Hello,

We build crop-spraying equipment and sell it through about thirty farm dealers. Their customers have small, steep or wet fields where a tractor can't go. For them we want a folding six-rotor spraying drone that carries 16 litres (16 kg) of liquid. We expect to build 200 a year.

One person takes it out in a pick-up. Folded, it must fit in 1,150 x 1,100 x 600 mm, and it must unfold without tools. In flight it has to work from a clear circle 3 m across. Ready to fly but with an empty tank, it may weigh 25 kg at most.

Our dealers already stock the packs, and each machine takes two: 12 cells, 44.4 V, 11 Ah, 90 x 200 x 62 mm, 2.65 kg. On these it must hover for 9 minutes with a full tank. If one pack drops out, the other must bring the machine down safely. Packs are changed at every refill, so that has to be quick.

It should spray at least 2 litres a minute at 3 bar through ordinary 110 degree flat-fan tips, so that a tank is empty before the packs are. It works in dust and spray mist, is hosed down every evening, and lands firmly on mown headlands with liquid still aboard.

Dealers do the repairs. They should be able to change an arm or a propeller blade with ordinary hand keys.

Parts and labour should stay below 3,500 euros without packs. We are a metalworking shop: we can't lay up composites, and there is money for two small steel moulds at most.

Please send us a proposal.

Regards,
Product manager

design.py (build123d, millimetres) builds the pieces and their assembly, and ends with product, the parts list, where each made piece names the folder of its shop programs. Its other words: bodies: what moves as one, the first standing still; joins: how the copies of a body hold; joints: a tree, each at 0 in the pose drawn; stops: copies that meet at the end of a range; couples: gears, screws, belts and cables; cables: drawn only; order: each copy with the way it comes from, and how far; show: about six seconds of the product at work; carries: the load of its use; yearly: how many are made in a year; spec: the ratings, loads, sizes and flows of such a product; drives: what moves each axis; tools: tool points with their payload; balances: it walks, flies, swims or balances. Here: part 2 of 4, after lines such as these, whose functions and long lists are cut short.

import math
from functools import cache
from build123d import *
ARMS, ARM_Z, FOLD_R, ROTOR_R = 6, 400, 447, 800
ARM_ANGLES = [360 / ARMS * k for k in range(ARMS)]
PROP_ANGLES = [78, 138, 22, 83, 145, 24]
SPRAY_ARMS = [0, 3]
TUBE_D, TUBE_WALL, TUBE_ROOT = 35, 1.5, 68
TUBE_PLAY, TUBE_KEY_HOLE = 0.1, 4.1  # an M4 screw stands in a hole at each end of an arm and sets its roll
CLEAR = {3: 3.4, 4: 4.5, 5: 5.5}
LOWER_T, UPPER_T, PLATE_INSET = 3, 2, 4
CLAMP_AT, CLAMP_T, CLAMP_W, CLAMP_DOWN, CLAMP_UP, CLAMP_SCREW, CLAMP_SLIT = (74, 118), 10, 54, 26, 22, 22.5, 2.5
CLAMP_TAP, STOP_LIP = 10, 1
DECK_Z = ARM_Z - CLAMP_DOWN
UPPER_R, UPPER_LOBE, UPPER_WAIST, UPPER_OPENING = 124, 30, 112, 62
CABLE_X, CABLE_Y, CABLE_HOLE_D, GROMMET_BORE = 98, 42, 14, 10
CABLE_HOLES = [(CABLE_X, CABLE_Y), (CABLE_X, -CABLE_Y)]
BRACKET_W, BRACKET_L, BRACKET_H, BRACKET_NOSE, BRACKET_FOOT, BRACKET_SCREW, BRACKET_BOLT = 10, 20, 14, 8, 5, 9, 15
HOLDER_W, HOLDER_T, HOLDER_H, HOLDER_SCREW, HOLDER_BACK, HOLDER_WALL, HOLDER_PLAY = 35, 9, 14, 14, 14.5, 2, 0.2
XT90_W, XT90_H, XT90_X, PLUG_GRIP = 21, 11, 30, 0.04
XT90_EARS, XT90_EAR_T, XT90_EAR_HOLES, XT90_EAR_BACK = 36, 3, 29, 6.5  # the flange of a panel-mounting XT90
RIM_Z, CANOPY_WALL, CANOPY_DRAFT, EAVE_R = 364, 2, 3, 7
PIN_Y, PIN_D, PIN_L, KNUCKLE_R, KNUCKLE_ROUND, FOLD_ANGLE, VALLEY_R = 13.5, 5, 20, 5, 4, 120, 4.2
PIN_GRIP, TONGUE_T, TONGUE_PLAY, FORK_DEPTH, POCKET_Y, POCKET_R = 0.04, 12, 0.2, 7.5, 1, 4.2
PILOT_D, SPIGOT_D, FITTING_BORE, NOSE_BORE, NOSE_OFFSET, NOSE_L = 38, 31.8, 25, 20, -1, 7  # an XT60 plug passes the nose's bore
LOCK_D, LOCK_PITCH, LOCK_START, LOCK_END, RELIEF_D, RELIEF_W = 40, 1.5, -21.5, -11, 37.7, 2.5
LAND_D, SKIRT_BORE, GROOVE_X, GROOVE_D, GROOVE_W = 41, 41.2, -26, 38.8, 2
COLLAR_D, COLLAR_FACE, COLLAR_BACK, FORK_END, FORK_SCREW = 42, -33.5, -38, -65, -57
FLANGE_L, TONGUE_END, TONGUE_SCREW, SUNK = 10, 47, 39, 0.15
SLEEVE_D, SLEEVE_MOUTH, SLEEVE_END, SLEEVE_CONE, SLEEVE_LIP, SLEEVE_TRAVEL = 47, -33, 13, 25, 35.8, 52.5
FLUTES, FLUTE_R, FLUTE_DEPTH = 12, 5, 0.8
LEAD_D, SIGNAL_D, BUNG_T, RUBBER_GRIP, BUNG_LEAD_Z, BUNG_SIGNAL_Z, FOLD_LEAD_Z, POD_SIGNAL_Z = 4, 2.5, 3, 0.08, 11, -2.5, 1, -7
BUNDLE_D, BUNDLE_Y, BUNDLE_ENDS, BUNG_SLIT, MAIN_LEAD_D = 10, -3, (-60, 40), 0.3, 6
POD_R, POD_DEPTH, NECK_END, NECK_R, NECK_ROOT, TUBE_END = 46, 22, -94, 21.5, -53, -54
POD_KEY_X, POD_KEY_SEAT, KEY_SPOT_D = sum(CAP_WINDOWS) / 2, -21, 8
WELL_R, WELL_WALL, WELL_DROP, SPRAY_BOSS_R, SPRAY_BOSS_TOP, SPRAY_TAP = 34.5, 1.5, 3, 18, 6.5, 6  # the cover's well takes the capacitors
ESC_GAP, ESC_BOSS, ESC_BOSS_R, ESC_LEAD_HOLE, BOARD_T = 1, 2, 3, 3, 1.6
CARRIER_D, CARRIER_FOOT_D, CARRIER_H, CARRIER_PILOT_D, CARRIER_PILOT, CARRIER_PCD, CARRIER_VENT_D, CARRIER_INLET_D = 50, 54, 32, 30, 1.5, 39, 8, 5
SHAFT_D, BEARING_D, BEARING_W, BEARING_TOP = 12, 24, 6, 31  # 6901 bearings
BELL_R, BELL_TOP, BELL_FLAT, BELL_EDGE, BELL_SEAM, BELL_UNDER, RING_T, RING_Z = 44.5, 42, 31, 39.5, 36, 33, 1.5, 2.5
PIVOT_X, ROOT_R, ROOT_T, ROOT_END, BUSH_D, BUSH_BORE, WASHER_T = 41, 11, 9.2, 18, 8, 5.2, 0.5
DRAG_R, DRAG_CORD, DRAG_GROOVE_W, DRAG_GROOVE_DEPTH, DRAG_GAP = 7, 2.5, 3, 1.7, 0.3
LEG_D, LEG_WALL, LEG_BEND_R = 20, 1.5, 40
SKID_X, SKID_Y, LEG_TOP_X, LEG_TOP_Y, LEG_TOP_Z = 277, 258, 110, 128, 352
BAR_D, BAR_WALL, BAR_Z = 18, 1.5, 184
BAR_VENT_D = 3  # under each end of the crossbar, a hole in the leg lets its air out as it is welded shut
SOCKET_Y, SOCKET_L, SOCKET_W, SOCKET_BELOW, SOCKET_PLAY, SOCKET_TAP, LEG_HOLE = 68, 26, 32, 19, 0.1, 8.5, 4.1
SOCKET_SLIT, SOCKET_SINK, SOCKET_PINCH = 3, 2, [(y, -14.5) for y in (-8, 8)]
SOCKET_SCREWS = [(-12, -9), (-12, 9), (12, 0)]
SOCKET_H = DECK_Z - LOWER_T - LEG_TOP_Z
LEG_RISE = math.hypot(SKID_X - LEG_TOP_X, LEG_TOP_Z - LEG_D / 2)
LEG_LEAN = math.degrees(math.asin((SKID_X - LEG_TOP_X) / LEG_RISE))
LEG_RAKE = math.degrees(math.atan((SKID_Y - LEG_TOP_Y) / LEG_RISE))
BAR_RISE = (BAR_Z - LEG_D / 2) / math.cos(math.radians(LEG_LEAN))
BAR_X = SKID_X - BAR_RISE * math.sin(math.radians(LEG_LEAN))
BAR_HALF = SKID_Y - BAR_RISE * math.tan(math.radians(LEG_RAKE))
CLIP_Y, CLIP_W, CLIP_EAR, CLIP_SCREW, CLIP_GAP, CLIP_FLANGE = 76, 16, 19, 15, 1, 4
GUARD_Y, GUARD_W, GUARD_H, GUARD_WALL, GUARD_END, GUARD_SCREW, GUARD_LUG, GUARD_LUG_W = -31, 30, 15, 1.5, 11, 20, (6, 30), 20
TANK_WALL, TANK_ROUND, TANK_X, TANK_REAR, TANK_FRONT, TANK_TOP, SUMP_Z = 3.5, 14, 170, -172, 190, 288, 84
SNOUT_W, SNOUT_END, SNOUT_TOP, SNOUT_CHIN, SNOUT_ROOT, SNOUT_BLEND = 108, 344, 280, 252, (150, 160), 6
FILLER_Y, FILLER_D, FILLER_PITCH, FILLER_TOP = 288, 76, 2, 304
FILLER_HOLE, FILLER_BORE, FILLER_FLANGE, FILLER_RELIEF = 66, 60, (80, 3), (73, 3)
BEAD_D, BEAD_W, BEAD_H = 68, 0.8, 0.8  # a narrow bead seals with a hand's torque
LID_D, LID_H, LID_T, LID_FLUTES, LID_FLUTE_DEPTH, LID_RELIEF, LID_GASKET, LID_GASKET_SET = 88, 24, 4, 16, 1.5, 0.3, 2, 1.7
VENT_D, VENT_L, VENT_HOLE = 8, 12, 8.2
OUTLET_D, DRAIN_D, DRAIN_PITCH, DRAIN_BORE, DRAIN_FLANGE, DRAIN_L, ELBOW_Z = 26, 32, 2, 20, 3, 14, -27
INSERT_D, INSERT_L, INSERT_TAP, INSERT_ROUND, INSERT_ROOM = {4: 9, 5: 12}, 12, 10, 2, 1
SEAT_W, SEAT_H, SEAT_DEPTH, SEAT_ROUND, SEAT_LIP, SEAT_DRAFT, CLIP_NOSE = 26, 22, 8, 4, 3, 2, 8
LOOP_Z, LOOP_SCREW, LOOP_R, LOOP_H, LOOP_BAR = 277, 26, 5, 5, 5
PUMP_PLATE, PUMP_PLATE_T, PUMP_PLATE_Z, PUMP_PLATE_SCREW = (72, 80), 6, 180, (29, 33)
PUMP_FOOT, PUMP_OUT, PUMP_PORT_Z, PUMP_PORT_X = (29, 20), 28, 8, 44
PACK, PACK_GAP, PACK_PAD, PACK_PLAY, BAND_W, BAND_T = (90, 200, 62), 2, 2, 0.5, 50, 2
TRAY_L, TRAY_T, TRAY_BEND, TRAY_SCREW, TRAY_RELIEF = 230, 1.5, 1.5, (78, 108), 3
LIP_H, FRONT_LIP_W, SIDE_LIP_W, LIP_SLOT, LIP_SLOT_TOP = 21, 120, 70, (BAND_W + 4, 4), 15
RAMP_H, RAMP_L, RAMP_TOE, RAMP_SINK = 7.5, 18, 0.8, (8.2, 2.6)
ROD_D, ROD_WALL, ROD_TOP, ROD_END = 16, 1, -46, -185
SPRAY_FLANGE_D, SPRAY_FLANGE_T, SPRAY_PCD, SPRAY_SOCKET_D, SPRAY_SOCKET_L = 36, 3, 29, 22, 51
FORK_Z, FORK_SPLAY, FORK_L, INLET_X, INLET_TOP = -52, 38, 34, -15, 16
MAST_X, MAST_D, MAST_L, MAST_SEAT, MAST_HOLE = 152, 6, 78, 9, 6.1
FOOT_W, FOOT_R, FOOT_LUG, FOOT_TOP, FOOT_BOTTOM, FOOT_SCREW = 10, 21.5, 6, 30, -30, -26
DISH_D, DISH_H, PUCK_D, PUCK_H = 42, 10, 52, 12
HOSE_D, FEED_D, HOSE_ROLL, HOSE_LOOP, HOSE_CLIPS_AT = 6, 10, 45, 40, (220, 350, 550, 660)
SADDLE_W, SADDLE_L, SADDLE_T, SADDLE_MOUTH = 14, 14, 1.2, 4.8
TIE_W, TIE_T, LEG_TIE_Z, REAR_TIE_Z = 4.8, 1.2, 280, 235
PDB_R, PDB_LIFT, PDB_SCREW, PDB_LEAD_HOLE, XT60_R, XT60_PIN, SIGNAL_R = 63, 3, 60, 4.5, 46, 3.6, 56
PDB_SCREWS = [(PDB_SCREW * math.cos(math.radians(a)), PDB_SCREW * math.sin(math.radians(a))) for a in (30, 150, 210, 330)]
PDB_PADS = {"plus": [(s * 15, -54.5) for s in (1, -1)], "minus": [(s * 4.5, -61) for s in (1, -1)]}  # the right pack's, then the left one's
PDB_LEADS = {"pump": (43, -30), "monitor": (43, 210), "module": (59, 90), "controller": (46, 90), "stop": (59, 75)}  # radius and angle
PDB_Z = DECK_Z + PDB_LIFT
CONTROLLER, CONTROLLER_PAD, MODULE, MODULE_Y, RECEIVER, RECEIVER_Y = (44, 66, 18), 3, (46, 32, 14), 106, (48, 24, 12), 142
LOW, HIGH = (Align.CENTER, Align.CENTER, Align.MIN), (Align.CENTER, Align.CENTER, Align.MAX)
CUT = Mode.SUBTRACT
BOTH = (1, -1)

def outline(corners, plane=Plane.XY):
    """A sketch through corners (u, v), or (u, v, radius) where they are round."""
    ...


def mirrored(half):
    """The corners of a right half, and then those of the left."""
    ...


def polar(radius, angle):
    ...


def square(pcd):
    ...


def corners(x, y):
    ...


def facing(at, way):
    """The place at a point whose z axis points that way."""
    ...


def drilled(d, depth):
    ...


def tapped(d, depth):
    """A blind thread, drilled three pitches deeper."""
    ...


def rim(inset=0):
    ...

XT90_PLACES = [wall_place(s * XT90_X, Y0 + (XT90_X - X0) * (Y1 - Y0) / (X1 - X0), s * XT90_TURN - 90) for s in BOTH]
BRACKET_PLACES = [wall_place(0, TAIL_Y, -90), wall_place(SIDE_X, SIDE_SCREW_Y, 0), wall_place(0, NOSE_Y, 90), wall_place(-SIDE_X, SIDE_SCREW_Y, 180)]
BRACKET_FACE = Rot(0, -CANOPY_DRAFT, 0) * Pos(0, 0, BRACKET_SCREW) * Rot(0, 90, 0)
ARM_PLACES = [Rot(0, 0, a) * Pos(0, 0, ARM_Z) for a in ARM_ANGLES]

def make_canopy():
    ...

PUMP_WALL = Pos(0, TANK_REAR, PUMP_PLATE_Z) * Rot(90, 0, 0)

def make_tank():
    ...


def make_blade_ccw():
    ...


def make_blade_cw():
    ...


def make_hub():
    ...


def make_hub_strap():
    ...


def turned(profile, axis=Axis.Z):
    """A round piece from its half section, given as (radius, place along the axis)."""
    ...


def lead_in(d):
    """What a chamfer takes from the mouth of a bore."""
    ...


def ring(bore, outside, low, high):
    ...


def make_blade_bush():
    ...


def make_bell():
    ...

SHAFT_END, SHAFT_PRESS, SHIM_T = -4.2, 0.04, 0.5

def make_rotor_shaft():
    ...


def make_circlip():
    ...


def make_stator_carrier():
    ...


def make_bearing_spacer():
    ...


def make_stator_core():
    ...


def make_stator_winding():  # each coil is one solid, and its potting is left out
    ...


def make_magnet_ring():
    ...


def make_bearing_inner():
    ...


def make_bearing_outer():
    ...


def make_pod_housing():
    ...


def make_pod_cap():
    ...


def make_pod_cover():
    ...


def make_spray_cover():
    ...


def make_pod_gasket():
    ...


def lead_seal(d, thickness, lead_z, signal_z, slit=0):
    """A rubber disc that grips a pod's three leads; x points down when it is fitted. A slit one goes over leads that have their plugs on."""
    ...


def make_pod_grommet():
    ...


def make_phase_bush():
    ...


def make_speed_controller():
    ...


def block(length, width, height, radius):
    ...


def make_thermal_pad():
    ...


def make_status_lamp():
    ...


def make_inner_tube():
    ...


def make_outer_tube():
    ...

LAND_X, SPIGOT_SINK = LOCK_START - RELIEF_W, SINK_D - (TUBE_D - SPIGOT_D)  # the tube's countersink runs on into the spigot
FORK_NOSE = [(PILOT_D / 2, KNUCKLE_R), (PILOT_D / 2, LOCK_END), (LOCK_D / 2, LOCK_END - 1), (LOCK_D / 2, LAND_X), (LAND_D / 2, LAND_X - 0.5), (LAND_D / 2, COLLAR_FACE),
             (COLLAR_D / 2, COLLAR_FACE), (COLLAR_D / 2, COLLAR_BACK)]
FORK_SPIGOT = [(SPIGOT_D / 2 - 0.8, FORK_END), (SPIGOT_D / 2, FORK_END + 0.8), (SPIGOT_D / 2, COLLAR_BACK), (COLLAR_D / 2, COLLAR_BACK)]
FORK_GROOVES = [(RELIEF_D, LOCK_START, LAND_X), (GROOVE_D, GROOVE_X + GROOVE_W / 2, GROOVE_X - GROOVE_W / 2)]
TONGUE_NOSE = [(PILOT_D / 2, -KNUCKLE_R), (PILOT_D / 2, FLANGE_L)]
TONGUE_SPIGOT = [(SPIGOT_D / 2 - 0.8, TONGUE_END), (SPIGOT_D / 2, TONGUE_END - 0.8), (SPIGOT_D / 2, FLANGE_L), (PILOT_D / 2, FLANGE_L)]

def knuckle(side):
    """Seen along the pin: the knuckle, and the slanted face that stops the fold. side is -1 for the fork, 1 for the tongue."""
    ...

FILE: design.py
def hinge_fitting(side, nose, spigot, screw):
    """The leads bend round the knuckle's inner edge, which is rounded for them."""
    end, flank = spigot[0][1], PIN_Y - KNUCKLE_R
    with BuildPart() as fitting:
        add(turned([(0, nose[0][1]), *nose, *spigot[-2::-1], (0, end)], Axis.X))
        extrude(knuckle(side), 30, both=True, mode=Mode.INTERSECT)
        with BuildSketch():
            add(outline([(0, -30), (0, flank), (-side * KNUCKLE_R, flank, KNUCKLE_ROUND), (-side * KNUCKLE_R, PIN_Y), (-side * 10, PIN_Y), (-side * 10, -30)]))
        extrude(amount=30, both=True, mode=CUT)
        with Locations(facing((end, 0, 0), (side, 0, 0))):
            add(drilled(FITTING_BORE, side * end - NOSE_L), mode=CUT)
        with Locations((0, NOSE_OFFSET, 0)):
            Cylinder(NOSE_BORE / 2, 2 * NOSE_L, rotation=(0, 90, 0), mode=CUT)
        with Locations((screw, 0, SPIGOT_D / 2)):
            CounterSinkHole(3 / 2, SPIGOT_SINK / 2, 5, 90)
        with Locations((0, PIN_Y, 0)):
            Cylinder(PIN_D / 2, PILOT_D, mode=CUT)
    return fitting.part


def make_hinge_fork():
    with BuildPart() as fork:
        add(hinge_fitting(-1, FORK_NOSE, FORK_SPIGOT, FORK_SCREW))
        for d, start, end in FORK_GROOVES:
            add(turned([(d / 2, start), (LOCK_D, start), (LOCK_D, end), (d / 2, end)], Axis.X), mode=CUT)
        with Locations((0, 15, 0)):
            Box(2 * FORK_DEPTH, 30, TONGUE_T + TONGUE_PLAY, mode=CUT)
    return fork.part


def make_hinge_tongue():
    with BuildPart() as tongue:
        add(hinge_fitting(1, TONGUE_NOSE, TONGUE_SPIGOT, TONGUE_SCREW))
        with BuildSketch(Plane.YZ):
            with Locations(*[(POCKET_Y + 15, s * (TONGUE_T / 2 + 15)) for s in BOTH]):
                RectangleRounded(30, 30, POCKET_R)
        extrude(amount=FORK_DEPTH, both=True, mode=CUT)
    return tongue.part


SLEEVE_SKIN = [(SLEEVE_D / 2 - 1, SLEEVE_MOUTH), (SLEEVE_D / 2, SLEEVE_MOUTH + 1), (SLEEVE_D / 2, SLEEVE_END - 1.5), (SLEEVE_D / 2 - 1.5, SLEEVE_END)]
SLEEVE_RELIEF, SLEEVE_PILOT = (LOCK_D / 2 + 0.2, LOCK_END, LOCK_END + RELIEF_W), PILOT_D / 2 + 0.05
# Every step that the tongue's flange meets on its way in is a cone
SLEEVE_RUN = 1 / math.tan(math.radians(SLEEVE_CONE))
SLEEVE_SKIRT = [(SKIRT_BORE / 2 + 0.4, SLEEVE_MOUTH), (SKIRT_BORE / 2, SLEEVE_MOUTH + 0.4 * SLEEVE_RUN), (SKIRT_BORE / 2, LOCK_START - (SKIRT_BORE - LOCK_D) / 2 * SLEEVE_RUN)]
SLEEVE_FUNNEL = [(SLEEVE_RELIEF[0], SLEEVE_RELIEF[2]), (SLEEVE_PILOT, SLEEVE_RELIEF[2] + (SLEEVE_RELIEF[0] - SLEEVE_PILOT) * SLEEVE_RUN)]
SLEEVE_BORE = [*SLEEVE_SKIRT, (LOCK_D / 2, LOCK_START), (LOCK_D / 2, LOCK_END), (SLEEVE_RELIEF[0], LOCK_END), *SLEEVE_FUNNEL, (SLEEVE_PILOT, FLANGE_L), (SLEEVE_LIP / 2, FLANGE_L), (SLEEVE_LIP / 2, SLEEVE_END)]


def make_lock_sleeve():
    with BuildPart() as sleeve:
        add(turned([*SLEEVE_SKIN, *SLEEVE_BORE[::-1]], Axis.X))
        with BuildSketch(Plane.YZ):
            with PolarLocations(SLEEVE_D / 2 + FLUTE_R - FLUTE_DEPTH, FLUTES):
                Circle(FLUTE_R)
        extrude(amount=40, both=True, mode=CUT)
    return sleeve.part


def make_cable_bung():
    return lead_seal(TUBE_D - 2 * TUBE_WALL, BUNG_T, BUNG_LEAD_Z, BUNG_SIGNAL_Z, BUNG_SLIT)


def o_ring(bore, cord):
    with BuildPart() as seal:
        Torus((bore + cord) / 2, cord / 2)
    return seal.part


def make_lock_ring():
    return o_ring(38.5, 1.5)


def make_hinge_pin():
    """A coiled spring pin, 5.3 across when free; its coils are drawn as one wall"""
    r = (PIN_D + PIN_GRIP) / 2
    return turned([(1.3, 0), (r - 0.2, 0), (r, 1), (r, PIN_L - 1), (r - 0.2, PIN_L), (1.3, PIN_L)])


# ---------------------------------------------------------------- centre body

def flat(place, x=0, y=0):
    at = (place * Pos(x, y)).position
    return at.X, at.Y


CLAMP_PLACES = [place * Pos(r, 0, 0) for place in ARM_PLACES for r in CLAMP_AT]
CLAMP_HOLES = [flat(place, 0, s * CLAMP_SCREW) for place in CLAMP_PLACES for s in BOTH]
KEY_HOLES = [flat(place) for place in CLAMP_PLACES[::2]]
SOCKET_PLACES = [Rot(0, 0, a) * Pos(LEG_TOP_X, s * SOCKET_Y, LEG_TOP_Z) for a in (0, 180) for s in BOTH]
SOCKET_HOLES = [flat(place, *at) for place in SOCKET_PLACES for at in SOCKET_SCREWS]
BRACKET_HOLES = [flat(place, -BRACKET_BOLT) for place in BRACKET_PLACES]
HOLDER_HOLES = [flat(place, -HOLDER_BACK, s * HOLDER_SCREW) for place in XT90_PLACES for s in BOTH]
LOWER_HOLES = {CLEAR[4]: CLAMP_HOLES + SOCKET_HOLES, CLEAR[3]: BRACKET_HOLES + HOLDER_HOLES + PDB_SCREWS, CABLE_HOLE_D: CABLE_HOLES}


def make_lower_plate():
    with BuildPart() as plate:
        with BuildSketch():
            add(rim(PLATE_INSET))
            for d, places in LOWER_HOLES.items():
                with Locations(*places):
                    Circle(d / 2, mode=CUT)
        extrude(amount=LOWER_T)
    return plate.part


def make_plate_grommet():
    neck, barb, flange = (CABLE_HOLE_D / 2 + more for more in (0, 0.7, 2))
    return turned([(GROMMET_BORE / 2, -2.5), (neck - 0.5, -2.5), (barb, -0.5), (barb, 0), (neck, 0), (neck, LOWER_T), (flange, LOWER_T), (flange, LOWER_T + 1.5, 1), (GROMMET_BORE / 2, LOWER_T + 1.5)])


def make_upper_plate():
    edge = [(*flat(Rot(0, 0, a), x, y), r) for a in ARM_ANGLES for x, y, r in ((UPPER_R, -UPPER_LOBE, 6), (UPPER_R, UPPER_LOBE, 6), (*polar(UPPER_WAIST, 180 / ARMS), 20))]
    with BuildPart() as plate:
        with BuildSketch():
            add(outline(edge))
            add(outline([(*polar(UPPER_OPENING / math.cos(math.pi / ARMS), a + 180 / ARMS), 12) for a in ARM_ANGLES]), mode=CUT)
            with Locations(*CLAMP_HOLES, *KEY_HOLES):
                Circle(CLEAR[4] / 2, mode=CUT)
        extrude(amount=UPPER_T)
    return plate.part


CLAMP_BORE, STOP_X = TUBE_D + TUBE_PLAY, TUBE_ROOT - CLAMP_AT[0]


def arm_clamp(stop):
    """With stop, it has a lip for the tube's end, and a thread for the screw that sets the tube's roll."""
    back = STOP_X - STOP_LIP if stop else -CLAMP_T / 2
    with BuildPart() as clamp:
        with BuildSketch(Plane.YZ.offset(back)):
            with Locations((0, (CLAMP_UP - CLAMP_DOWN) / 2)):
                RectangleRounded(CLAMP_W, CLAMP_UP + CLAMP_DOWN, 1)
            Circle(TUBE_D / 2 - TUBE_WALL, mode=CUT)
            with Locations((CLAMP_W / 2, 0)):
                Rectangle(CLAMP_W, CLAMP_SLIT, mode=CUT)
        extrude(amount=CLAMP_T / 2 - back)
        with Locations(facing((CLAMP_T / 2, 0, 0), (1, 0, 0))):
            Cylinder(CLAMP_BORE / 2, CLAMP_T / 2 - STOP_X, align=HIGH, mode=CUT)
            add(lead_in(CLAMP_BORE), mode=CUT)
        with Locations(facing((0, -CLAMP_SCREW, -CLAMP_DOWN), (0, 0, -1)), (0, -CLAMP_SCREW, CLAMP_UP)):
            add(tapped(4, CLAMP_TAP), mode=CUT)
        with Locations((0, CLAMP_SCREW, 0)):
            Cylinder(CLEAR[4] / 2, CLAMP_UP, align=LOW, mode=CUT)
            Cylinder(4 / 2, CLAMP_DOWN, align=HIGH, mode=CUT)
        if stop:
            Cylinder(4 / 2, CLAMP_UP, align=LOW, mode=CUT)
    return clamp.part


def make_root_clamp():
    return arm_clamp(False)


def make_stop_clamp():
    return arm_clamp(True)


def make_canopy_bracket():
    lean = BRACKET_H * math.tan(math.radians(CANOPY_DRAFT))
    with BuildPart() as bracket:
        extrude(outline([(0, 0), (-lean, BRACKET_H), (-BRACKET_NOSE, BRACKET_H), (-BRACKET_NOSE, BRACKET_FOOT, 2.2), (-BRACKET_L, BRACKET_FOOT), (-BRACKET_L, 0)], Plane.XZ), BRACKET_W / 2, both=True)
        with Locations(BRACKET_FACE):
            Cylinder(4 / 2, BRACKET_NOSE + 1, align=HIGH, mode=CUT)
        with Locations((-BRACKET_BOLT, 0, 0)):
            Cylinder(3 / 2, BRACKET_FOOT, align=LOW, mode=CUT)
    return bracket.part


def make_socket_holder():
    """A bridge over the socket, with a slot that takes its flange and so the plug's push and pull"""
    high = XT90_H + HOLDER_PLAY
    with BuildPart() as holder:
        with BuildSketch():
            with Locations((-HOLDER_BACK + 1, 0)):
                RectangleRounded(HOLDER_T + 2, HOLDER_W, 1)
            with Locations((-XT90_EAR_BACK, 0)):
                RectangleRounded(XT90_EAR_T + 2 * HOLDER_WALL, XT90_EARS + 2 * HOLDER_WALL + 1, 1)
        extrude(amount=HOLDER_H)
        Box(4 * HOLDER_BACK, XT90_W + 2 * HOLDER_PLAY, high, align=LOW, mode=CUT)
        with Locations((-XT90_EAR_BACK, 0, 0)):
            Box(XT90_EAR_T + 2 * HOLDER_PLAY, XT90_EARS + 2 * HOLDER_PLAY, high, align=LOW, mode=CUT)
        with Locations(*[(-HOLDER_BACK, s * HOLDER_SCREW, 0) for s in BOTH]):
            Cylinder(2.3 / 2, HOLDER_H, align=LOW, mode=CUT)
    return holder.part


def make_xt90_socket():
    with BuildPart() as socket:
        with Locations((-24, 0, 0)):
            Box(27, XT90_W, XT90_H, align=(Align.MIN, Align.CENTER, Align.MIN))
        with BuildSketch(Plane.YZ.offset(-XT90_EAR_BACK)):
            with Locations((0, XT90_H / 2)):
                RectangleRounded(XT90_EARS, XT90_H, 3)
                with GridLocations(XT90_EAR_HOLES, 0, 2, 1):
                    Circle(3.2 / 2, mode=CUT)
        extrude(amount=XT90_EAR_T / 2, both=True)
        with Locations((0, 0, XT90_H / 2)):
            Box(14, XT90_W - 2.4, XT90_H - 2.4, mode=CUT)
    return socket.part


def make_xt90_plug():
    with BuildPart() as plug:
        with Locations((-2, 0, XT90_H / 2)):
            Box(10, XT90_W - 2.4 + PLUG_GRIP, XT90_H - 2.4 + PLUG_GRIP)
        with BuildSketch(Plane.YZ.offset(3)):
            with Locations((0, XT90_H / 2)):
                RectangleRounded(XT90_W, XT90_H, 2.5)
        extrude(amount=13)
    return plug.part


def make_bullet_connector():
    return turned([(0, 0), (3.5, 0), (6, -5), (6, -17), (6.5, -17), (6.5, -30), (3.5, -34), (0, -34)])


def make_distribution_board():
    with BuildPart() as board:
        with BuildSketch():
            add(outline([(*polar(PDB_R / math.cos(math.pi / ARMS), a + 180 / ARMS), 20) for a in ARM_ANGLES]))
            with Locations(*PDB_SCREWS):
                Circle(3.2 / 2, mode=CUT)
            with Locations(*PDB_PADS["plus"], *PDB_PADS["minus"], *[flat(Rot(0, 0, a), XT60_R, s * XT60_PIN) for a in ARM_ANGLES for s in BOTH]):
                Circle(PDB_LEAD_HOLE / 2, mode=CUT)
        extrude(amount=BOARD_T)
    return board.part


# An XT60's bevelled end is its minus pole, and its square end, toward +y, its plus
XT60_SHELL, XT60_NOSE = mirrored([(1.5, -8), (4, -5.5), (4, 8)]), mirrored([(1, -7), (3, -5), (3, 7)])


def make_xt60_socket():
    with BuildPart() as socket:
        extrude(outline(XT60_SHELL), 16)
        extrude(outline(XT60_NOSE, Plane.XY.offset(8.5)), 7.5, mode=CUT)
    return socket.part


def make_xt60_plug():
    with BuildPart() as plug:
        extrude(outline([(x + math.copysign(PLUG_GRIP / 2, x), y + math.copysign(PLUG_GRIP / 2, y)) for x, y in XT60_NOSE], Plane.XY.offset(8.5)), 7.5)
        extrude(outline(XT60_SHELL, Plane.XY.offset(16)), 8)
    return plug.part


def make_signal_connector():
    return block(5.8, 9.9, 10, 0.5)


def make_damping_pad():
    return block(CONTROLLER[0] - 6, CONTROLLER[1] - 6, CONTROLLER_PAD, 3)


def cased(size):
    with BuildPart() as case:
        add(block(*size, 3))
        chamfer(case.faces().sort_by(Axis.Z)[-1].edges(), 1)
    return case.part


# ---------------------------------------------------------------- skids

LEG_HOLES = [Pos(s * SOCKET_Y, LEG_RISE) * Rot(LEG_LEAN, 0, 0) for s in BOTH]
BAR_VENTS = [Pos(s * BAR_HALF, BAR_RISE) * Rot(0, 0, s * LEG_RAKE) * Rot(0, -s * 90, 0) for s in BOTH]


def make_skid():
    """In its own plane: x along the runner, y up the legs."""
    end = SOCKET_Y - SOCKET_L / 2
    with BuildPart() as skid:
        with BuildLine() as path:
            FilletPolyline(*mirrored([(end, LEG_RISE), (LEG_TOP_Y, LEG_RISE), (SKID_Y, 0)]), radius=LEG_BEND_R)
        with BuildSketch(Plane(origin=(end, LEG_RISE, 0), z_dir=(1, 0, 0))):
            Circle(LEG_D / 2)
            Circle(LEG_D / 2 - LEG_WALL, mode=CUT)
        sweep(path=path.line)
        with Locations(*LEG_HOLES):
            Cylinder(LEG_HOLE / 2, LEG_D + 2, mode=CUT)
        with Locations(*BAR_VENTS):
            Cylinder(BAR_VENT_D / 2, LEG_D, align=LOW, mode=CUT)
    return skid.part


def make_crossbar():
    with BuildPart() as bar:
        add(turned([(BAR_D / 2 - BAR_WALL, -BAR_HALF), (BAR_D / 2, -BAR_HALF), (BAR_D / 2, BAR_HALF), (BAR_D / 2 - BAR_WALL, BAR_HALF)], Axis.X))
        with Locations(*[Pos(s * BAR_HALF, 0) * Rot(0, 0, s * LEG_RAKE) * Rot(90, 0, 0) for s in BOTH]):
            Cylinder(LEG_D / 2, 60, mode=CUT)
    return bar.part


def make_leg_socket():
    """A slit clamp: two screws pinch the leg, and a third goes through it and sets its lean."""
    half = SOCKET_W / 2
    with BuildPart() as socket:
        extrude(outline(mirrored([(half, SOCKET_H), (half, -SOCKET_BELOW, 1)]), Plane.XZ), SOCKET_L / 2, both=True)
        Cylinder((LEG_D + SOCKET_PLAY) / 2, SOCKET_L, rotation=(90, 0, 0), mode=CUT)
        with Locations(*[facing((0, s * SOCKET_L / 2, 0), (0, s, 0)) for s in BOTH]):
            add(lead_in(LEG_D + SOCKET_PLAY), mode=CUT)
        Box(SOCKET_SLIT, SOCKET_L, SOCKET_BELOW, align=HIGH, mode=CUT)
        with Locations(*[(x, y, SOCKET_H) for x, y in SOCKET_SCREWS]):
            add(tapped(4, SOCKET_TAP), mode=CUT)
        with Locations(*[facing((0, y, z), (1, 0, 0)) for y, z in ((0, 0), *SOCKET_PINCH)]):
            Cylinder(CLEAR[4] / 2, half, align=LOW, mode=CUT)
            Cylinder(4 / 2, half, align=HIGH, mode=CUT)
        with Locations(facing((half, 0, 0), (1, 0, 0))):
            Cylinder(KEY_SPOT_D / 2, SOCKET_SINK, align=HIGH, mode=CUT)
    return socket.part


def make_guard_lug():
    """On the runner's axis, with x pointing outboard"""
    near, far = GUARD_LUG
    with BuildPart() as lug:
        with Locations((-(near + far) / 2, 0, 0)):
            Box(far - near, GUARD_LUG_W, LEG_D / 2, align=LOW)
        Cylinder(LEG_D / 2, 2 * GUARD_LUG_W, rotation=(90, 0, 0), mode=CUT)
        with Locations((-GUARD_SCREW, 0, 0)):
            Cylinder(5 / 2, LEG_D / 2, align=LOW, mode=CUT)
    return lug.part


def make_guard_bar():
    """A rectangular tube; each screw's head goes in through the upper wall and clamps the lower one"""
    length, screw_x = 2 * (SKID_X - GUARD_END), SKID_X - GUARD_SCREW
    with BuildPart() as bar:
        Box(length, GUARD_W, GUARD_H, align=LOW)
        with Locations((0, 0, GUARD_WALL)):
            Box(length, GUARD_W - 2 * GUARD_WALL, GUARD_H - 2 * GUARD_WALL, align=LOW, mode=CUT)
        with BuildSketch():
            with GridLocations(2 * screw_x, 0, 2, 1):
                SlotOverall(8, CLEAR[5])
        extrude(amount=GUARD_WALL, mode=CUT)
        with Locations(*[(s * screw_x, 0, GUARD_H) for s in BOTH]):
            Cylinder(12 / 2, GUARD_WALL, align=HIGH, mode=CUT)
    return bar.part


CLIP_BACK, CLIP_SEAT, CLIP_SINK = TANK_X - SEAT_DEPTH - BAR_X, 4, 9.5


def make_tank_clip():
    side = [(-CLIP_GAP / 2, CLIP_EAR), (-8, CLIP_EAR, 2), (-12, CLIP_NOSE + (-12 - CLIP_BACK) * math.tan(math.radians(SEAT_DRAFT)), 4.5), (CLIP_BACK, CLIP_NOSE)]
    with BuildPart() as clip:
        extrude(outline([*side, *[(x, -z, *r) for x, z, *r in side[::-1]]], Plane.XZ), CLIP_W / 2, both=True)
        Cylinder(BAR_D / 2, CLIP_W, rotation=(90, 0, 0), mode=CUT)
        with Locations(facing((0, 0, 0), (1, 0, 0))):
            CounterBoreHole(CLEAR[5] / 2, CLIP_SINK / 2, -CLIP_BACK - CLIP_SEAT, -CLIP_BACK)
        with Locations(*[(0, 0, s * CLIP_SCREW) for s in BOTH]):
            Cylinder(3 / 2, 30, rotation=(0, 90, 0), mode=CUT)
    return clip.part


def make_clip_cap():
    top = CLIP_GAP / 2 + CLIP_FLANGE
    side = [(CLIP_GAP / 2, CLIP_EAR), (top, CLIP_EAR), (top, 10.8, 2.2), (BAR_D / 2 + 3.5, 8, 6)]
    with BuildPart() as cap:
        extrude(outline([*side, *[(x, -z, *r) for x, z, *r in side[::-1]]], Plane.XZ), CLIP_W / 2, both=True)
        Cylinder(BAR_D / 2, CLIP_W, rotation=(90, 0, 0), mode=CUT)
        with Locations(*[(0, 0, s * CLIP_SCREW) for s in BOTH]):
            Cylinder(CLEAR[3] / 2, 30, rotation=(0, 90, 0), mode=CUT)
    return cap.part


# ---------------------------------------------------------------- on the tank

def tank_insert(size):
    """A blind heat-set insert; its knurls, 0.4 larger than the hole that they melt into, are left out"""
    with BuildPart() as insert:
        Cylinder(INSERT_D[size] / 2, INSERT_L, align=HIGH)
        chamfer(insert.edges().sort_by(Axis.Z)[0], 1)
        Cylinder(size / 2, INSERT_TAP, align=HIGH, mode=CUT)
    return insert.part


FILLER_SHOULDER, FILLER_FACE = SNOUT_TOP + FILLER_FLANGE[1], FILLER_TOP - BEAD_H
FILLER_SKIN = [((BEAD_D + BEAD_W) / 2, FILLER_TOP), ((BEAD_D + BEAD_W) / 2 + BEAD_H, FILLER_FACE), (FILLER_D / 2 - 1.2, FILLER_FACE), (FILLER_D / 2, FILLER_FACE - 1.2),
               (FILLER_D / 2, FILLER_SHOULDER), (FILLER_FLANGE[0] / 2, FILLER_SHOULDER), (FILLER_FLANGE[0] / 2, SNOUT_TOP)]
FILLER_MOUTH = [((BEAD_D - BEAD_W) / 2, FILLER_TOP), ((BEAD_D - BEAD_W) / 2 - BEAD_H, FILLER_FACE), (FILLER_BORE / 2, FILLER_FACE)]
FILLER_SPIGOT = [(FILLER_HOLE / 2 - 0.6, SNOUT_TOP - TANK_WALL), (FILLER_HOLE / 2 - 0.1, SNOUT_TOP - TANK_WALL + 0.5), (FILLER_HOLE / 2 - 0.1, SNOUT_TOP), (FILLER_FLANGE[0] / 2, SNOUT_TOP)]


def make_filler_neck():
    with BuildPart() as neck:
        add(turned([*FILLER_SKIN, *FILLER_SPIGOT[-2::-1], (FILLER_BORE / 2, SNOUT_TOP - TANK_WALL), *FILLER_MOUTH[::-1]]))
        add(ring(FILLER_RELIEF[0], FILLER_FLANGE[0], FILLER_SHOULDER, FILLER_SHOULDER + FILLER_RELIEF[1]), mode=CUT)
    return neck.part


LID_TOP = FILLER_TOP + LID_GASKET_SET + LID_T
LID_THREAD = (LID_TOP - LID_H, FILLER_TOP - 4)
LID_SKIN = [(LID_D / 2 - 0.5, LID_TOP - LID_H), (LID_D / 2, LID_TOP - LID_H + 0.5), (LID_D / 2, LID_TOP - 3), (LID_D / 2 - 3, LID_TOP)]


def make_filler_cap():
    with BuildPart() as cap:
        add(turned([*LID_SKIN, (VENT_HOLE / 2, LID_TOP), (VENT_HOLE / 2, LID_TOP - LID_T), (FILLER_D / 2 + LID_RELIEF, LID_TOP - LID_T), (FILLER_D / 2 + LID_RELIEF, LID_THREAD[1]), (FILLER_D / 2, LID_THREAD[1]), (FILLER_D / 2, LID_THREAD[0])]))
        with BuildSketch(Plane.XY.offset(LID_TOP)):
            with PolarLocations(LID_D / 2 + FLUTE_R - LID_FLUTE_DEPTH, LID_FLUTES):
                Circle(FLUTE_R)
        extrude(amount=-LID_H, mode=CUT)
    return cap.part


def make_cap_gasket():
    return ring(FILLER_BORE, FILLER_D + 2 * LID_RELIEF - 0.2, 0, LID_GASKET)


def make_cap_vent():
    return turned([(1, -VENT_L), (VENT_D / 2, -VENT_L), (VENT_D / 2, 0), (9, 0), (9, 7, 3), (1, 7)])

def make_drain_neck():
    flange = DRAIN_D / 2 + 6
    return turned([(DRAIN_BORE / 2, TANK_WALL), (OUTLET_D / 2, TANK_WALL), (OUTLET_D / 2, 0), (flange, 0), (flange, -DRAIN_FLANGE), (DRAIN_D / 2, -DRAIN_FLANGE), (DRAIN_D / 2, -DRAIN_L), (DRAIN_BORE / 2, -DRAIN_L)])


def push_in_port(hose, length):
    """The body of a push-in port with its release ring, from its mouth down; the hose goes in two thirds of the way."""
    r = hose / 2
    return turned([(r, 0), (r + 2.5, 0), (r + 2.5, -1.5), (r + 1, -1.5), (r + 1, -2.5), (r + 3, -2.5), (r + 3, -length), (0.6 * r, -length), (0.6 * r, -2 * length / 3), (r, -2 * length / 3)])


def make_tank_outlet():
    """Unscrewed, it drains the sump and brings its strainer out with it"""
    strainer, nut = DRAIN_BORE / 2 - 0.5, DRAIN_D / 2 + 4
    with BuildPart() as outlet:
        add(turned([(0, 24), (strainer, 24), (strainer, -DRAIN_L), (DRAIN_D / 2, -DRAIN_L), (DRAIN_D / 2, -DRAIN_FLANGE - 1), (nut, -DRAIN_FLANGE - 1), (nut, -DRAIN_L - 4), (9, -DRAIN_L - 4), (9, ELBOW_Z - 10, 4), (0, ELBOW_Z - 10)]))
        with PolarLocations(nut, 8):
            with Locations((0, 0, -DRAIN_FLANGE - 1)):
                Box(4, 3, DRAIN_L, align=HIGH)
        with Locations(facing((0, -30, ELBOW_Z), (0, -1, 0))):
            add(push_in_port(FEED_D, 18))
            with Locations((0, 0, -18)):
                Cylinder(8, 12, align=HIGH)
            Cylinder(3.5, 30, align=HIGH, mode=CUT)
        with Locations((0, 0, ELBOW_Z - 5)):
            Cylinder(5, 25 - ELBOW_Z, align=LOW, mode=CUT)
        with Locations((0, 0, TANK_WALL + 3.5), (0, 0, 16)):
            Cylinder(3.5, DRAIN_BORE, rotation=(0, 90, 0), mode=CUT)
    return outlet.part


def make_strap_loop():
    with BuildPart() as loop:
        with BuildSketch():
            Rectangle(LOOP_BAR, 2 * LOOP_SCREW)
            with GridLocations(0, 2 * LOOP_SCREW, 1, 2):
                Circle(LOOP_R)
                Circle(CLEAR[4] / 2, mode=CUT)
        extrude(amount=LOOP_H)
        Box(2 * LOOP_R, 2 * (LOOP_SCREW - LOOP_R), 4, mode=CUT)
    return loop.part


PACKS_X, PACK_Z = PACK[0] + PACK_GAP / 2, TRAY_T + PACK_PAD
TRAY_X, TRAY_FRONT = PACKS_X + BAND_T + PACK_PLAY - TRAY_BEND, PACK[1] / 2 + PACK_PLAY + PACK_PAD - TRAY_BEND  # where the bends begin
# The front lip stops the packs and the side lips anchor their strap. Each has its place (y points outward), its width, and whether it is slotted
LIPS = [(Pos(0, TRAY_FRONT), FRONT_LIP_W, False), *[(Rot(0, 0, s * 90) * Pos(0, TRAY_X), SIDE_LIP_W, True) for s in BOTH]]


def tray_floor():
    with BuildSketch() as sketch:
        RectangleRounded(2 * TRAY_X, TRAY_L, 6)
        with Locations((0, TRAY_FRONT + TRAY_L / 2)):
            Rectangle(FRONT_LIP_W, TRAY_L, mode=CUT)
        with Locations(*[(s * (FRONT_LIP_W + TRAY_RELIEF) / 2, TRAY_FRONT - TRAY_RELIEF + TRAY_L / 2) for s in BOTH]):
            SlotOverall(TRAY_L, TRAY_RELIEF, rotation=90, mode=CUT)
        with GridLocations(PACK[0], 20, 2, 9):
            SlotOverall(60, 9, mode=CUT)
        with Locations(*corners(*TRAY_SCREW)):
            Circle(CLEAR[4] / 2, mode=CUT)
    return sketch.sketch


def lip_face(width, slotted):
    """A lip above its bend; y is the height over the tray's underside."""
    with BuildSketch() as sketch:
        add(outline(mirrored([(width / 2, TRAY_BEND + TRAY_T), (width / 2, LIP_H, 6)])))
        if slotted:
            with Locations((0, LIP_SLOT_TOP - LIP_SLOT[1] / 2)):
                SlotOverall(*LIP_SLOT, mode=CUT)
    return sketch.sketch


def tray_lip(width, slotted):
    outer = TRAY_BEND + TRAY_T
    with BuildPart() as lip:
        with BuildSketch(Plane.YZ):
            with Locations((0, outer)):
                Circle(outer)
                Circle(TRAY_BEND, mode=CUT)
            Rectangle(outer, outer, align=Align.MIN, mode=Mode.INTERSECT)
        extrude(amount=width / 2, both=True)
        extrude(Plane.XZ.offset(-TRAY_BEND) * lip_face(width, slotted), TRAY_T, dir=(0, 1, 0))
    return lip.part


def make_battery_tray():
    with BuildPart() as tray:
        extrude(tray_floor(), TRAY_T)
        for place, width, slotted in LIPS:
            with Locations(place):
                add(tray_lip(width, slotted))
    return tray.part


def make_pack_ramp():
    """The packs slide up it and drop in ahead of it; under their strap its face is their rear stop"""
    face, heel = -PACK[1] / 2 - PACK_PLAY, -TRAY_L / 2 - PACK_PLAY
    with BuildPart() as ramp:
        extrude(outline([(face, TRAY_T), (face, RAMP_H), (heel, RAMP_H), (heel - RAMP_L, RAMP_TOE), (heel - RAMP_L, 0), (heel, 0), (heel, TRAY_T)], Plane.YZ), TRAY_X, both=True)
        with Locations(*[(x, y, RAMP_H) for x, y in corners(*TRAY_SCREW)[2:]]):
            CounterBoreHole(CLEAR[4] / 2, RAMP_SINK[0] / 2, RAMP_SINK[1], RAMP_H)
    return ramp.part


def make_tray_pad():
    return block(2 * PACKS_X, 2 * TRAY_FRONT - 2, PACK_PAD, 3)


def make_lip_pad():
    return block(FRONT_LIP_W - 4, LIP_H - PACK_Z - 2, PACK_PAD, 5)


def make_battery_pack():  # its balance socket is at the rear, above its leads
    with BuildPart() as pack:
        Box(*PACK, align=LOW)
        fillet(pack.edges(), 1.5)
        with Locations((0, -PACK[1] / 2, PACK[2] - 10)):
            Box(35, 16, 6, mode=CUT)
    return pack.part


def make_battery_strap():
    """It goes over both packs, out through each side lip's slot, and back onto itself"""
    top, (first, second, third) = PACK_Z + PACK[2], (PACKS_X + k * BAND_T for k in (1, 2, 3))
    half = [(first, top + BAND_T, BAND_T), (first, top - 10), (second, top - 10), (second, LIP_H + 7), (third, LIP_H + BAND_T), (third, LIP_SLOT_TOP - BAND_T, BAND_T), (PACKS_X, LIP_SLOT_TOP - BAND_T, BAND_T), (PACKS_X, top)]
    with BuildPart() as strap:
        with BuildSketch(Plane.XZ):
            add(outline(mirrored(half)))
            with Locations(*[(s * (first + second) / 2, (LIP_SLOT_TOP + LIP_H) / 2) for s in BOTH]):
                Rectangle(BAND_T, LIP_H - LIP_SLOT_TOP, mode=CUT)
        extrude(amount=BAND_W / 2, both=True)
    return strap.part


def make_pump_bracket():
    with BuildPart() as bracket:
        with BuildSketch():
            RectangleRounded(*PUMP_PLATE, 6)
            RectangleRounded(40, PUMP_PLATE[1] - 12, 5, mode=CUT)
            with Locations(*corners(*PUMP_PLATE_SCREW)):
                Circle(CLEAR[4] / 2, mode=CUT)
            with Locations(*corners(*PUMP_FOOT)):
                Circle(4 / 2, mode=CUT)
        extrude(amount=PUMP_PLATE_T)
    return bracket.part


def make_pump():
    """On its shaft's axis; its feet lie PUMP_OUT toward +y. The cap on its head holds the bypass valve."""
    with BuildPart() as pump:
        add(turned([(0, -50), (19, -50), (22, -47), (22, -10), (0, -10)]))
        with Locations((0, 0, -10)):
            add(block(48, 46, 30, 9))
        with Locations((0, 0, 20)):
            add(block(42, 40, 10, 9))
        with Locations(*[(x, y, 30) for x, y in corners(14, 13)]):
            Cylinder(2.8, 2.5, align=LOW)
        with Locations((0, 0, 30)):
            Cylinder(9, 5, align=LOW)
        with Locations((0, 0, PUMP_PORT_Z)):
            Cylinder(6.5, 2 * (PUMP_PORT_X - 18), rotation=(0, 90, 0))
        with Locations(*[facing((s * PUMP_PORT_X, 0, PUMP_PORT_Z), (s, 0, 0)) for s in BOTH]):
            add(push_in_port(FEED_D, 18))
        with Locations((0, PUMP_OUT - 1.5, 0)):
            Box(2 * PUMP_FOOT[0] + 10, 3, 2 * PUMP_FOOT[1] + 10)
        with Locations((0, PUMP_OUT - 5, 4)):
            Box(30, 6, 26)
        with Locations(*[(x, PUMP_OUT, z) for x, z in corners(*PUMP_FOOT)]):
            Cylinder(CLEAR[4] / 2, 6, rotation=(90, 0, 0), mode=CUT)
        with Locations((0, 0, PUMP_PORT_Z)):
            Cylinder(3, 2 * PUMP_PORT_X, rotation=(0, 90, 0), mode=CUT)
        add(turned([(0, -50), (4.03, -50), (4.03, -42), (12.5, -42), (12.5, -18), (4.03, -18), (4.03, -9), (9, -9), (9, -1), (0, -1)]), mode=CUT)
    return pump.part


def make_pump_rotor():
    with BuildPart() as rotor:
        add(turned([(0, -49), (4, -49), (4, -41.9), (12, -41.9), (12, -18.1), (4, -18.1), (4, -8), (0, -8)]))
        with Locations((1.5, 0, -8)):
            Cylinder(7, 6, align=LOW)
    return rotor.part


METER_STEM, METER_PORT = 32, 34


def make_flowmeter():
    with BuildPart() as meter:
        Cylinder(18, 22)
        fillet(meter.edges().filter_by(GeomType.CIRCLE), 3)
        Cylinder(FEED_D / 2, 2 * METER_STEM, rotation=(0, 90, 0))
        with Locations(facing((-METER_PORT, 0, 0), (-1, 0, 0))):
            Cylinder(FEED_D / 2, 12, align=HIGH, mode=CUT)
            add(push_in_port(FEED_D, 18))
        Cylinder(3, 2 * METER_PORT, rotation=(0, 90, 0), mode=CUT)
    return meter.part


def push_in(length):
    """A straight push-in body for 6 mm hose, along z."""
    half = [(5, length / 2 - 13), (6.5, length / 2 - 11), (6.5, length / 2 - 3), (4.2, length / 2 - 3), (4.2, length / 2 - 1.5), (6, length / 2 - 1.5), (6, length / 2), (HOSE_D / 2, length / 2)]
    return turned([*half, *[(r, -z) for r, z in half[::-1]]])


def make_hose_coupler():
    return push_in(34)


def make_hose_tee():
    with BuildPart() as tee:
        add(push_in(42))
        Cylinder(4.5, 6, rotation=(90, 0, 0), align=LOW)
        with Locations(facing((0, -24, 0), (0, -1, 0))):
            add(push_in_port(FEED_D, 18))
        Cylinder(2.5, 24, rotation=(90, 0, 0), align=LOW, mode=CUT)
        Cylinder(HOSE_D / 2, 42, mode=CUT)
    return tee.part


HOSE_ON_ARM, HOSE_ON_LEG = (TUBE_D / 2 + SADDLE_T + HOSE_D / 2, 0, 0), ((LEG_D + HOSE_D) / 2, 0, 0)


def make_hose_clip():
    """On the tube's axis, with the hose toward +x"""
    with BuildPart() as clip:
        with BuildSketch():
            Circle(TUBE_D / 2 + SADDLE_T)
            Circle(TUBE_D / 2, mode=CUT)
            Rectangle(TUBE_D, SADDLE_W, align=(Align.MIN, Align.CENTER), mode=Mode.INTERSECT)
            with Locations(HOSE_ON_ARM):
                Circle(HOSE_D / 2 + SADDLE_T - 0.2)
                Circle(HOSE_D / 2, mode=CUT)
                Rectangle(HOSE_D, SADDLE_MOUTH, align=(Align.MIN, Align.CENTER), mode=CUT)
        extrude(amount=SADDLE_L / 2, both=True)
    return clip.part


def round_both(radius, hose, grow):
    """Round a tube and the hose that lies against it toward +x."""
    with BuildSketch() as sketch:
        Circle(radius + grow)
        if hose:
            far = radius + hose / 2
            along, across = polar(1, math.degrees(math.acos((radius - hose / 2) / far)))
            half = [((radius + grow) * along, (radius + grow) * across), (far + (hose / 2 + grow) * along, (hose / 2 + grow) * across)]
            Polygon(*[(x, -y) for x, y in half], *half[::-1], align=None)
            with Locations((far, 0)):
                Circle(hose / 2 + grow)
    return sketch.sketch


def cable_tie(radius, hose=0, tail=0):
    with BuildPart() as tie:
        extrude(round_both(radius, hose, TIE_T) - round_both(radius, hose, 0), TIE_W / 2, both=True)
        with Locations((radius + hose + 0.3, 0, 0)):
            Box(5, 6, TIE_W + 2, align=(Align.MIN, Align.CENTER, Align.CENTER))
            if tail:
                Box(tail, TIE_T, TIE_W, align=(Align.MIN, Align.CENTER, Align.CENTER))
    return tie.part


# ---------------------------------------------------------------- spray rods and antenna

SPRAY_Z = -POD_DEPTH - WELL_DROP
ROD_SEAT = ROD_TOP - SPRAY_Z
SPRAY_SKIN = [(SPRAY_SOCKET_D / 2 - 1, -SPRAY_SOCKET_L), (SPRAY_SOCKET_D / 2, 1 - SPRAY_SOCKET_L), (SPRAY_SOCKET_D / 2, -SPRAY_FLANGE_T), (SPRAY_FLANGE_D / 2, -SPRAY_FLANGE_T), (SPRAY_FLANGE_D / 2, 0)]
SPRAY_BORE = [(ROD_D / 2 + 0.55, -SPRAY_SOCKET_L), (ROD_D / 2 + 0.05, 0.5 - SPRAY_SOCKET_L), (ROD_D / 2 + 0.05, ROD_SEAT), (ROD_D / 2 - ROD_WALL, ROD_SEAT), (ROD_D / 2 - ROD_WALL, 0)]


def make_spray_socket():
    with BuildPart() as socket:
        add(turned([*SPRAY_SKIN, *SPRAY_BORE[::-1]]))
        with Locations(*square(SPRAY_PCD)):
            Cylinder(CLEAR[3] / 2, SPRAY_FLANGE_T, align=HIGH, mode=CUT)
    return socket.part


def make_spray_rod():
    return ring(ROD_D - 2 * ROD_WALL, ROD_D, 0, ROD_TOP - ROD_END)


TIP_PLACES = [Pos(0, 0, FORK_Z) * Rot(s * FORK_SPLAY, 0, 0) * Pos(0, 0, -FORK_L) for s in BOTH]


def make_nozzle_body():
    """Forked nozzle holder with its anti-drip valve, from the rod's lower end."""
    spigot, valve = ROD_D / 2 - ROD_WALL - 0.1, -18
    with BuildPart() as nozzle:
        add(turned([(0, 15), (spigot, 15), (spigot, 0), (11, 0), (11, -7), (9.5, -7), (9.5, -34), (13.5, -35), (13.5, -46), (11, -47), (11, FORK_Z - 7), (0, FORK_Z - 7)]))
        with Locations(facing((0, 0, valve), (-1, 0, 0))):
            add(turned([(0, 3), (8, 3), (8, 12), (13, 12), (14, 13), (14, 24), (13, 25), (8.5, 25), (8.5, 38, 2), (0, 38)]))
            with PolarLocations(14, 8):
                with Locations((0, 0, 18.5)):
                    Box(2.4, 2.5, 11)
        with Locations((INLET_X, 0, valve)):
            Cylinder(3.5, INLET_TOP - valve - 14, align=LOW)
        with Locations((INLET_X, 0, INLET_TOP)):
            add(push_in_port(HOSE_D, 15))
        with Locations(*TIP_PLACES):
            Cylinder(8, FORK_L - 5, align=LOW)
        with Locations(*TIP_PLACES):
            Cylinder(1.8, FORK_L - 1, align=LOW, mode=CUT)
        with Locations((INLET_X, 0, valve - 1)):
            Cylinder(2, INLET_TOP - valve + 1, align=LOW, mode=CUT)
        with Locations(facing((2, 0, valve), (-1, 0, 0))):
            Cylinder(2.5, 6 - INLET_X, align=LOW, mode=CUT)
        with Locations((0, 0, valve)):
            Cylinder(2.2, valve - FORK_Z + 3, align=HIGH, mode=CUT)
    return nozzle.part


def make_nozzle_cap():
    with BuildPart() as cap:
        add(turned([(8, 9), (12, 9), (12, -4), (9, -11), (4.5, -11), (4.5, -2), (8, -2)]))
        with PolarLocations(12, 6):
            with Locations((0, 0, 2.5)):
                Box(3, 3, 12)
    return cap.part


def make_nozzle_tip():
    with BuildPart() as tip:
        add(turned([(2, 0), (7.8, 0), (7.8, -2), (4.4, -2), (4.4, -14, 2), (0.6, -14), (0.6, -11), (2, -10)]))
        with Locations((0, 0, -14)):
            Box(10, 1.4, 3, mode=CUT)
    return tip.part


def foot_outline():
    with BuildSketch(Plane.YZ) as side:
        Circle(FOOT_R)
        with Locations((0, (FOOT_TOP + FOOT_BOTTOM) / 2)):
            Rectangle(2 * FOOT_LUG, FOOT_TOP - FOOT_BOTTOM)
        fillet(side.vertices().filter_by(lambda v: abs(v.Y) < FOOT_R and abs(v.X) < FOOT_LUG + 1), 2.2)
    return side.sketch


def make_mast_foot():
    with BuildPart() as foot:
        extrude(foot_outline(), FOOT_W / 2, both=True)
        Cylinder(TUBE_D / 2, FOOT_W, rotation=(0, 90, 0), mode=CUT)
        with Locations(facing((FOOT_W / 2, 0, 0), (1, 0, 0))):
            add(lead_in(TUBE_D), mode=CUT)
        Box(FOOT_W, CLAMP_SLIT, -FOOT_BOTTOM, align=HIGH, mode=CUT)
        with Locations((0, 0, FOOT_TOP)):
            add(drilled(MAST_HOLE, MAST_SEAT), mode=CUT)
        with Locations((0, 0, FOOT_SCREW)):
            Cylinder(CLEAR[3] / 2, FOOT_LUG, rotation=(90, 0, 0), align=HIGH, mode=CUT)
            Cylinder(3 / 2, FOOT_LUG, rotation=(90, 0, 0), align=LOW, mode=CUT)
    return foot.part


def make_mast():
    with BuildPart() as mast:
        Cylinder(MAST_D / 2, MAST_L + 2 * MAST_SEAT, align=LOW)
    return mast.part


DISH = [(5, 0), (6, DISH_H - 5), (DISH_D / 2, DISH_H - 2.5), (DISH_D / 2, DISH_H)]


def make_antenna_dish():
    return turned([(MAST_HOLE / 2, 0), *DISH, (MAST_HOLE / 2, DISH_H)])


def make_antenna():
    return turned([(0, 0), (PUCK_D / 2, 0, 2), (PUCK_D / 2, PUCK_H - 3, 5), (PUCK_D / 4, PUCK_H, 30), (0, PUCK_H)])


@cache
def screw(standard, d, length):
    """A socket screw: ISO4762 cap head, ISO7380 button head or ISO10642 countersunk."""
    r = d / 2
    tip = [(0, -length), (r - 0.12 * d, -length), (r, 0.12 * d - length)]
    wide, high, key = {"ISO4762": ({3: 5.5, 4: 7, 5: 8.5}[d], d, {3: 2.5, 4: 3, 5: 4}[d]), "ISO7380": (1.9 * d, 0.55 * d, {3: 2, 4: 2.5, 5: 3}[d]), "ISO10642": (2.24 * d, 0, 2)}[standard]
    head = {"ISO4762": [(r, 0), (wide / 2, 0), (wide / 2, 0.9 * high), (0.45 * wide, high)], "ISO7380": [(r, 0), (wide / 2, 0), (wide / 2, 0.15 * high), (0.455 * wide, 0.4 * high), (0.33 * wide, 0.75 * high), (0.2 * wide + 0.15, high)],
            "ISO10642": [(r, r - wide / 2), (wide / 2, 0)]}[standard]
    with BuildPart() as part:
        add(turned([*tip, *head, (0, high)]))
        with BuildSketch(Plane.XY.offset(high)):
            RegularPolygon(key / 2, 6, major_radius=False)
        extrude(amount=-0.4 * d, mode=CUT)
    return part.part


def make_tapping_screw():
    return turned([(0, -13), (0.3, -13), (1.45, -10.7), (1.45, 0), (2.75, 0), (2.75, 1.4), (1.8, 2.4), (0, 2.4)])


def hexagon_nut(d, flats, high, collar=0):
    with BuildPart() as nut:
        with BuildSketch():
            RegularPolygon(flats / 2, 6, major_radius=False)
            Circle(d / 2, mode=CUT)
        extrude(amount=high)
        if collar:
            add(turned([(d / 2, high), (flats / 2 - 0.15, high), (flats / 2 - 0.55, high + collar), (d / 2, high + collar)]))
    return nut.part


# ---------------------------------------------------------------- places

FLIP, ALONG_X = Rot(180, 0, 0), Rot(0, 90, 0)
FOLDS = [place * Pos(FOLD_R, 0, 0) for place in ARM_PLACES]
PODS = [place * Pos(ROTOR_R, 0, 0) for place in ARM_PLACES]
ROTORS = [pod * Rot(0, 0, prop - arm) for pod, prop, arm in zip(PODS, PROP_ANGLES, ARM_ANGLES)]
HUBS = [rotor * Pos(0, 0, BELL_TOP) for rotor in ROTORS]
PIVOTS = [[hub * Rot(0, 0, a) * Pos(PIVOT_X, 0, 0) for a in (0, 180)] for hub in HUBS]
ALL_PIVOTS = [pivot for pair in PIVOTS for pivot in pair]
BEARINGS = [pod * Pos(0, 0, z) for pod in PODS for z in (BEARING_TOP - BEARING_W, -CARRIER_PILOT)]
PLAIN_ARMS = [k for k in range(ARMS) if k not in SPRAY_ARMS]
SPRAYS = [PODS[k] for k in SPRAY_ARMS]
NOZZLES = [pod * Pos(0, 0, ROD_END) for pod in SPRAYS]
COUPLER = Pos(-58, 0, -56) * Rot(0, 110, 0)
SKIDS = [Rot(0, 0, a) * Pos(SKID_X, 0, LEG_D / 2) * Rot(0, -LEG_LEAN, 0) * Plane.YZ.location for a in (0, 180)]
GUARD_PLACES = [Rot(0, 0, a) * Pos(SKID_X, s * GUARD_Y, LEG_D / 2) for a, s in ((0, 1), (180, -1))]
MAST = ARM_PLACES[0] * Pos(MAST_X, 0, 0)
PUCK = MAST * Pos(0, 0, FOOT_TOP + MAST_L + DISH_H)
TRAY_Z = TANK_TOP
PUMP_FACE = PUMP_WALL * Pos(0, 0, PUMP_PLATE_T)
PUMP = Pos(0, TANK_REAR - PUMP_PLATE_T - PUMP_OUT, PUMP_PLATE_Z)
METER, TEE = Pos(0, -50, SUMP_Z + ELBOW_Z) * Rot(0, 0, 90), Pos(112, -180, 112) * Rot(0, 0, 20) * Plane((0, 0, 0), (0, -1, 0), (1, 0, 0)).location
BULLETS = [Pos(34, -240, 342), Pos(22, -218, 330), Pos(-45, -230, 338), Pos(-64, -228, 330)]  # red and black of the right pack, then of the left
PDB_TOP, UNDERSIDE, UPPER_Z = PDB_Z + BOARD_T, DECK_Z - LOWER_T, ARM_Z + CLAMP_UP
XT60S = [Rot(0, 0, a) * Pos(XT60_R, 0, PDB_TOP) for a in ARM_ANGLES]
SIGNALS = [*[Rot(0, 0, a) * Pos(SIGNAL_R, 0, PDB_TOP) for a in ARM_ANGLES], *[Rot(0, 0, a) * Pos(r, 0, PDB_TOP) for r, a in PDB_LEADS.values()]]
INNER_TUBES, OUTER_TUBES = [place * Pos(TUBE_ROOT, 0, 0) for place in ARM_PLACES], [fold * Pos(FLANGE_L, 0, 0) for fold in FOLDS]


def on_leg(side, end, z, roll):
    """On a leg's axis at that height; z points up the leg, and x forward, or inboard as roll grows to 90."""
    foot, top = Vector(side * SKID_X, end * SKID_Y, LEG_D / 2), Vector(side * LEG_TOP_X, end * LEG_TOP_Y, LEG_TOP_Z)
    up = (top - foot).normalized()
    return Plane(foot + (top - foot) * ((z - foot.Z) / (top.Z - foot.Z)), Vector(0, 1, 0) - up * up.Y, up).location * Rot(0, 0, side * roll)


def on_arm(k, side, r):
    """On a spray arm's axis; z points along the arm, and x toward its hose."""
    return ARM_PLACES[k] * Pos(r, 0, 0) * ALONG_X * Rot(0, 0, side * HOSE_ROLL)


HOSE_CLIPS = [[on_arm(k, side, r) for r in HOSE_CLIPS_AT] for k, side in zip(SPRAY_ARMS, BOTH)]
LEG_TIES = [on_leg(side, 1, LEG_TIE_Z, HOSE_ROLL) for side in BOTH]

if __name__ == "__main__":
    canopy, tank, lower_plate, upper_plate, root_clamp = make_canopy(), make_tank(), make_lower_plate(), make_upper_plate(), make_root_clamp()
    bracket, holder, xt90_socket, xt90_plug, bullet = make_canopy_bracket(), make_socket_holder(), make_xt90_socket(), make_xt90_plug(), make_bullet_connector()
    xt60_socket, xt60_plug, connector, board_nut, tapping_screw = make_xt60_socket(), make_xt60_plug(), make_signal_connector(), hexagon_nut(3, 5.5, 2.4, 1.6), make_tapping_screw()
    inner_tube, outer_tube, fork, tongue, sleeve, lock_ring, pin = make_inner_tube(), make_outer_tube(), make_hinge_fork(), make_hinge_tongue(), make_lock_sleeve(), make_lock_ring(), make_hinge_pin()
    housing, pod_cap, pod_cover, spray_cover, pod_gasket, lamp = make_pod_housing(), make_pod_cap(), make_pod_cover(), make_spray_cover(), make_pod_gasket(), make_status_lamp()
    esc, thermal_pad, carrier, spacer, core, winding = make_speed_controller(), make_thermal_pad(), make_stator_carrier(), make_bearing_spacer(), make_stator_core(), make_stator_winding()
    bell, magnet_ring, shaft, inner_ring, outer_ring = make_bell(), make_magnet_ring(), make_rotor_shaft(), make_bearing_inner(), make_bearing_outer()
    hub, strap, bush, blade_cw, blade_ccw = make_hub(), make_hub_strap(), make_blade_bush(), make_blade_cw(), make_blade_ccw()
    skid, crossbar, leg_socket, clip, clip_cap, loop = make_skid(), make_crossbar(), make_leg_socket(), make_tank_clip(), make_clip_cap(), make_strap_loop()
    spray_socket, rod, nozzle, nozzle_cap, tip, coupler = make_spray_socket(), make_spray_rod(), make_nozzle_body(), make_nozzle_cap(), make_nozzle_tip(), make_hose_coupler()
    insert_m4, insert_m5, pack, bung, hose_clip, leg_tie = tank_insert(4), tank_insert(5), make_battery_pack(), make_cable_bung(), make_hose_clip(), cable_tie(LEG_D / 2, HOSE_D)
    stop_clamp, phase_bush, pod_grommet, plate_grommet, circlip = make_stop_clamp(), make_phase_bush(), make_pod_grommet(), make_plate_grommet(), make_circlip()
    canopy_washer, shim, board_spacer = ring(4.1, 8, 0, 1), ring(12.1, 15.5, 0, SHIM_T), ring(3.2, 6, 0, PDB_LIFT)
    blade_washer, friction_ring = ring(8.4, 16, 0, WASHER_T), o_ring(2 * DRAG_R - DRAG_CORD, DRAG_CORD)
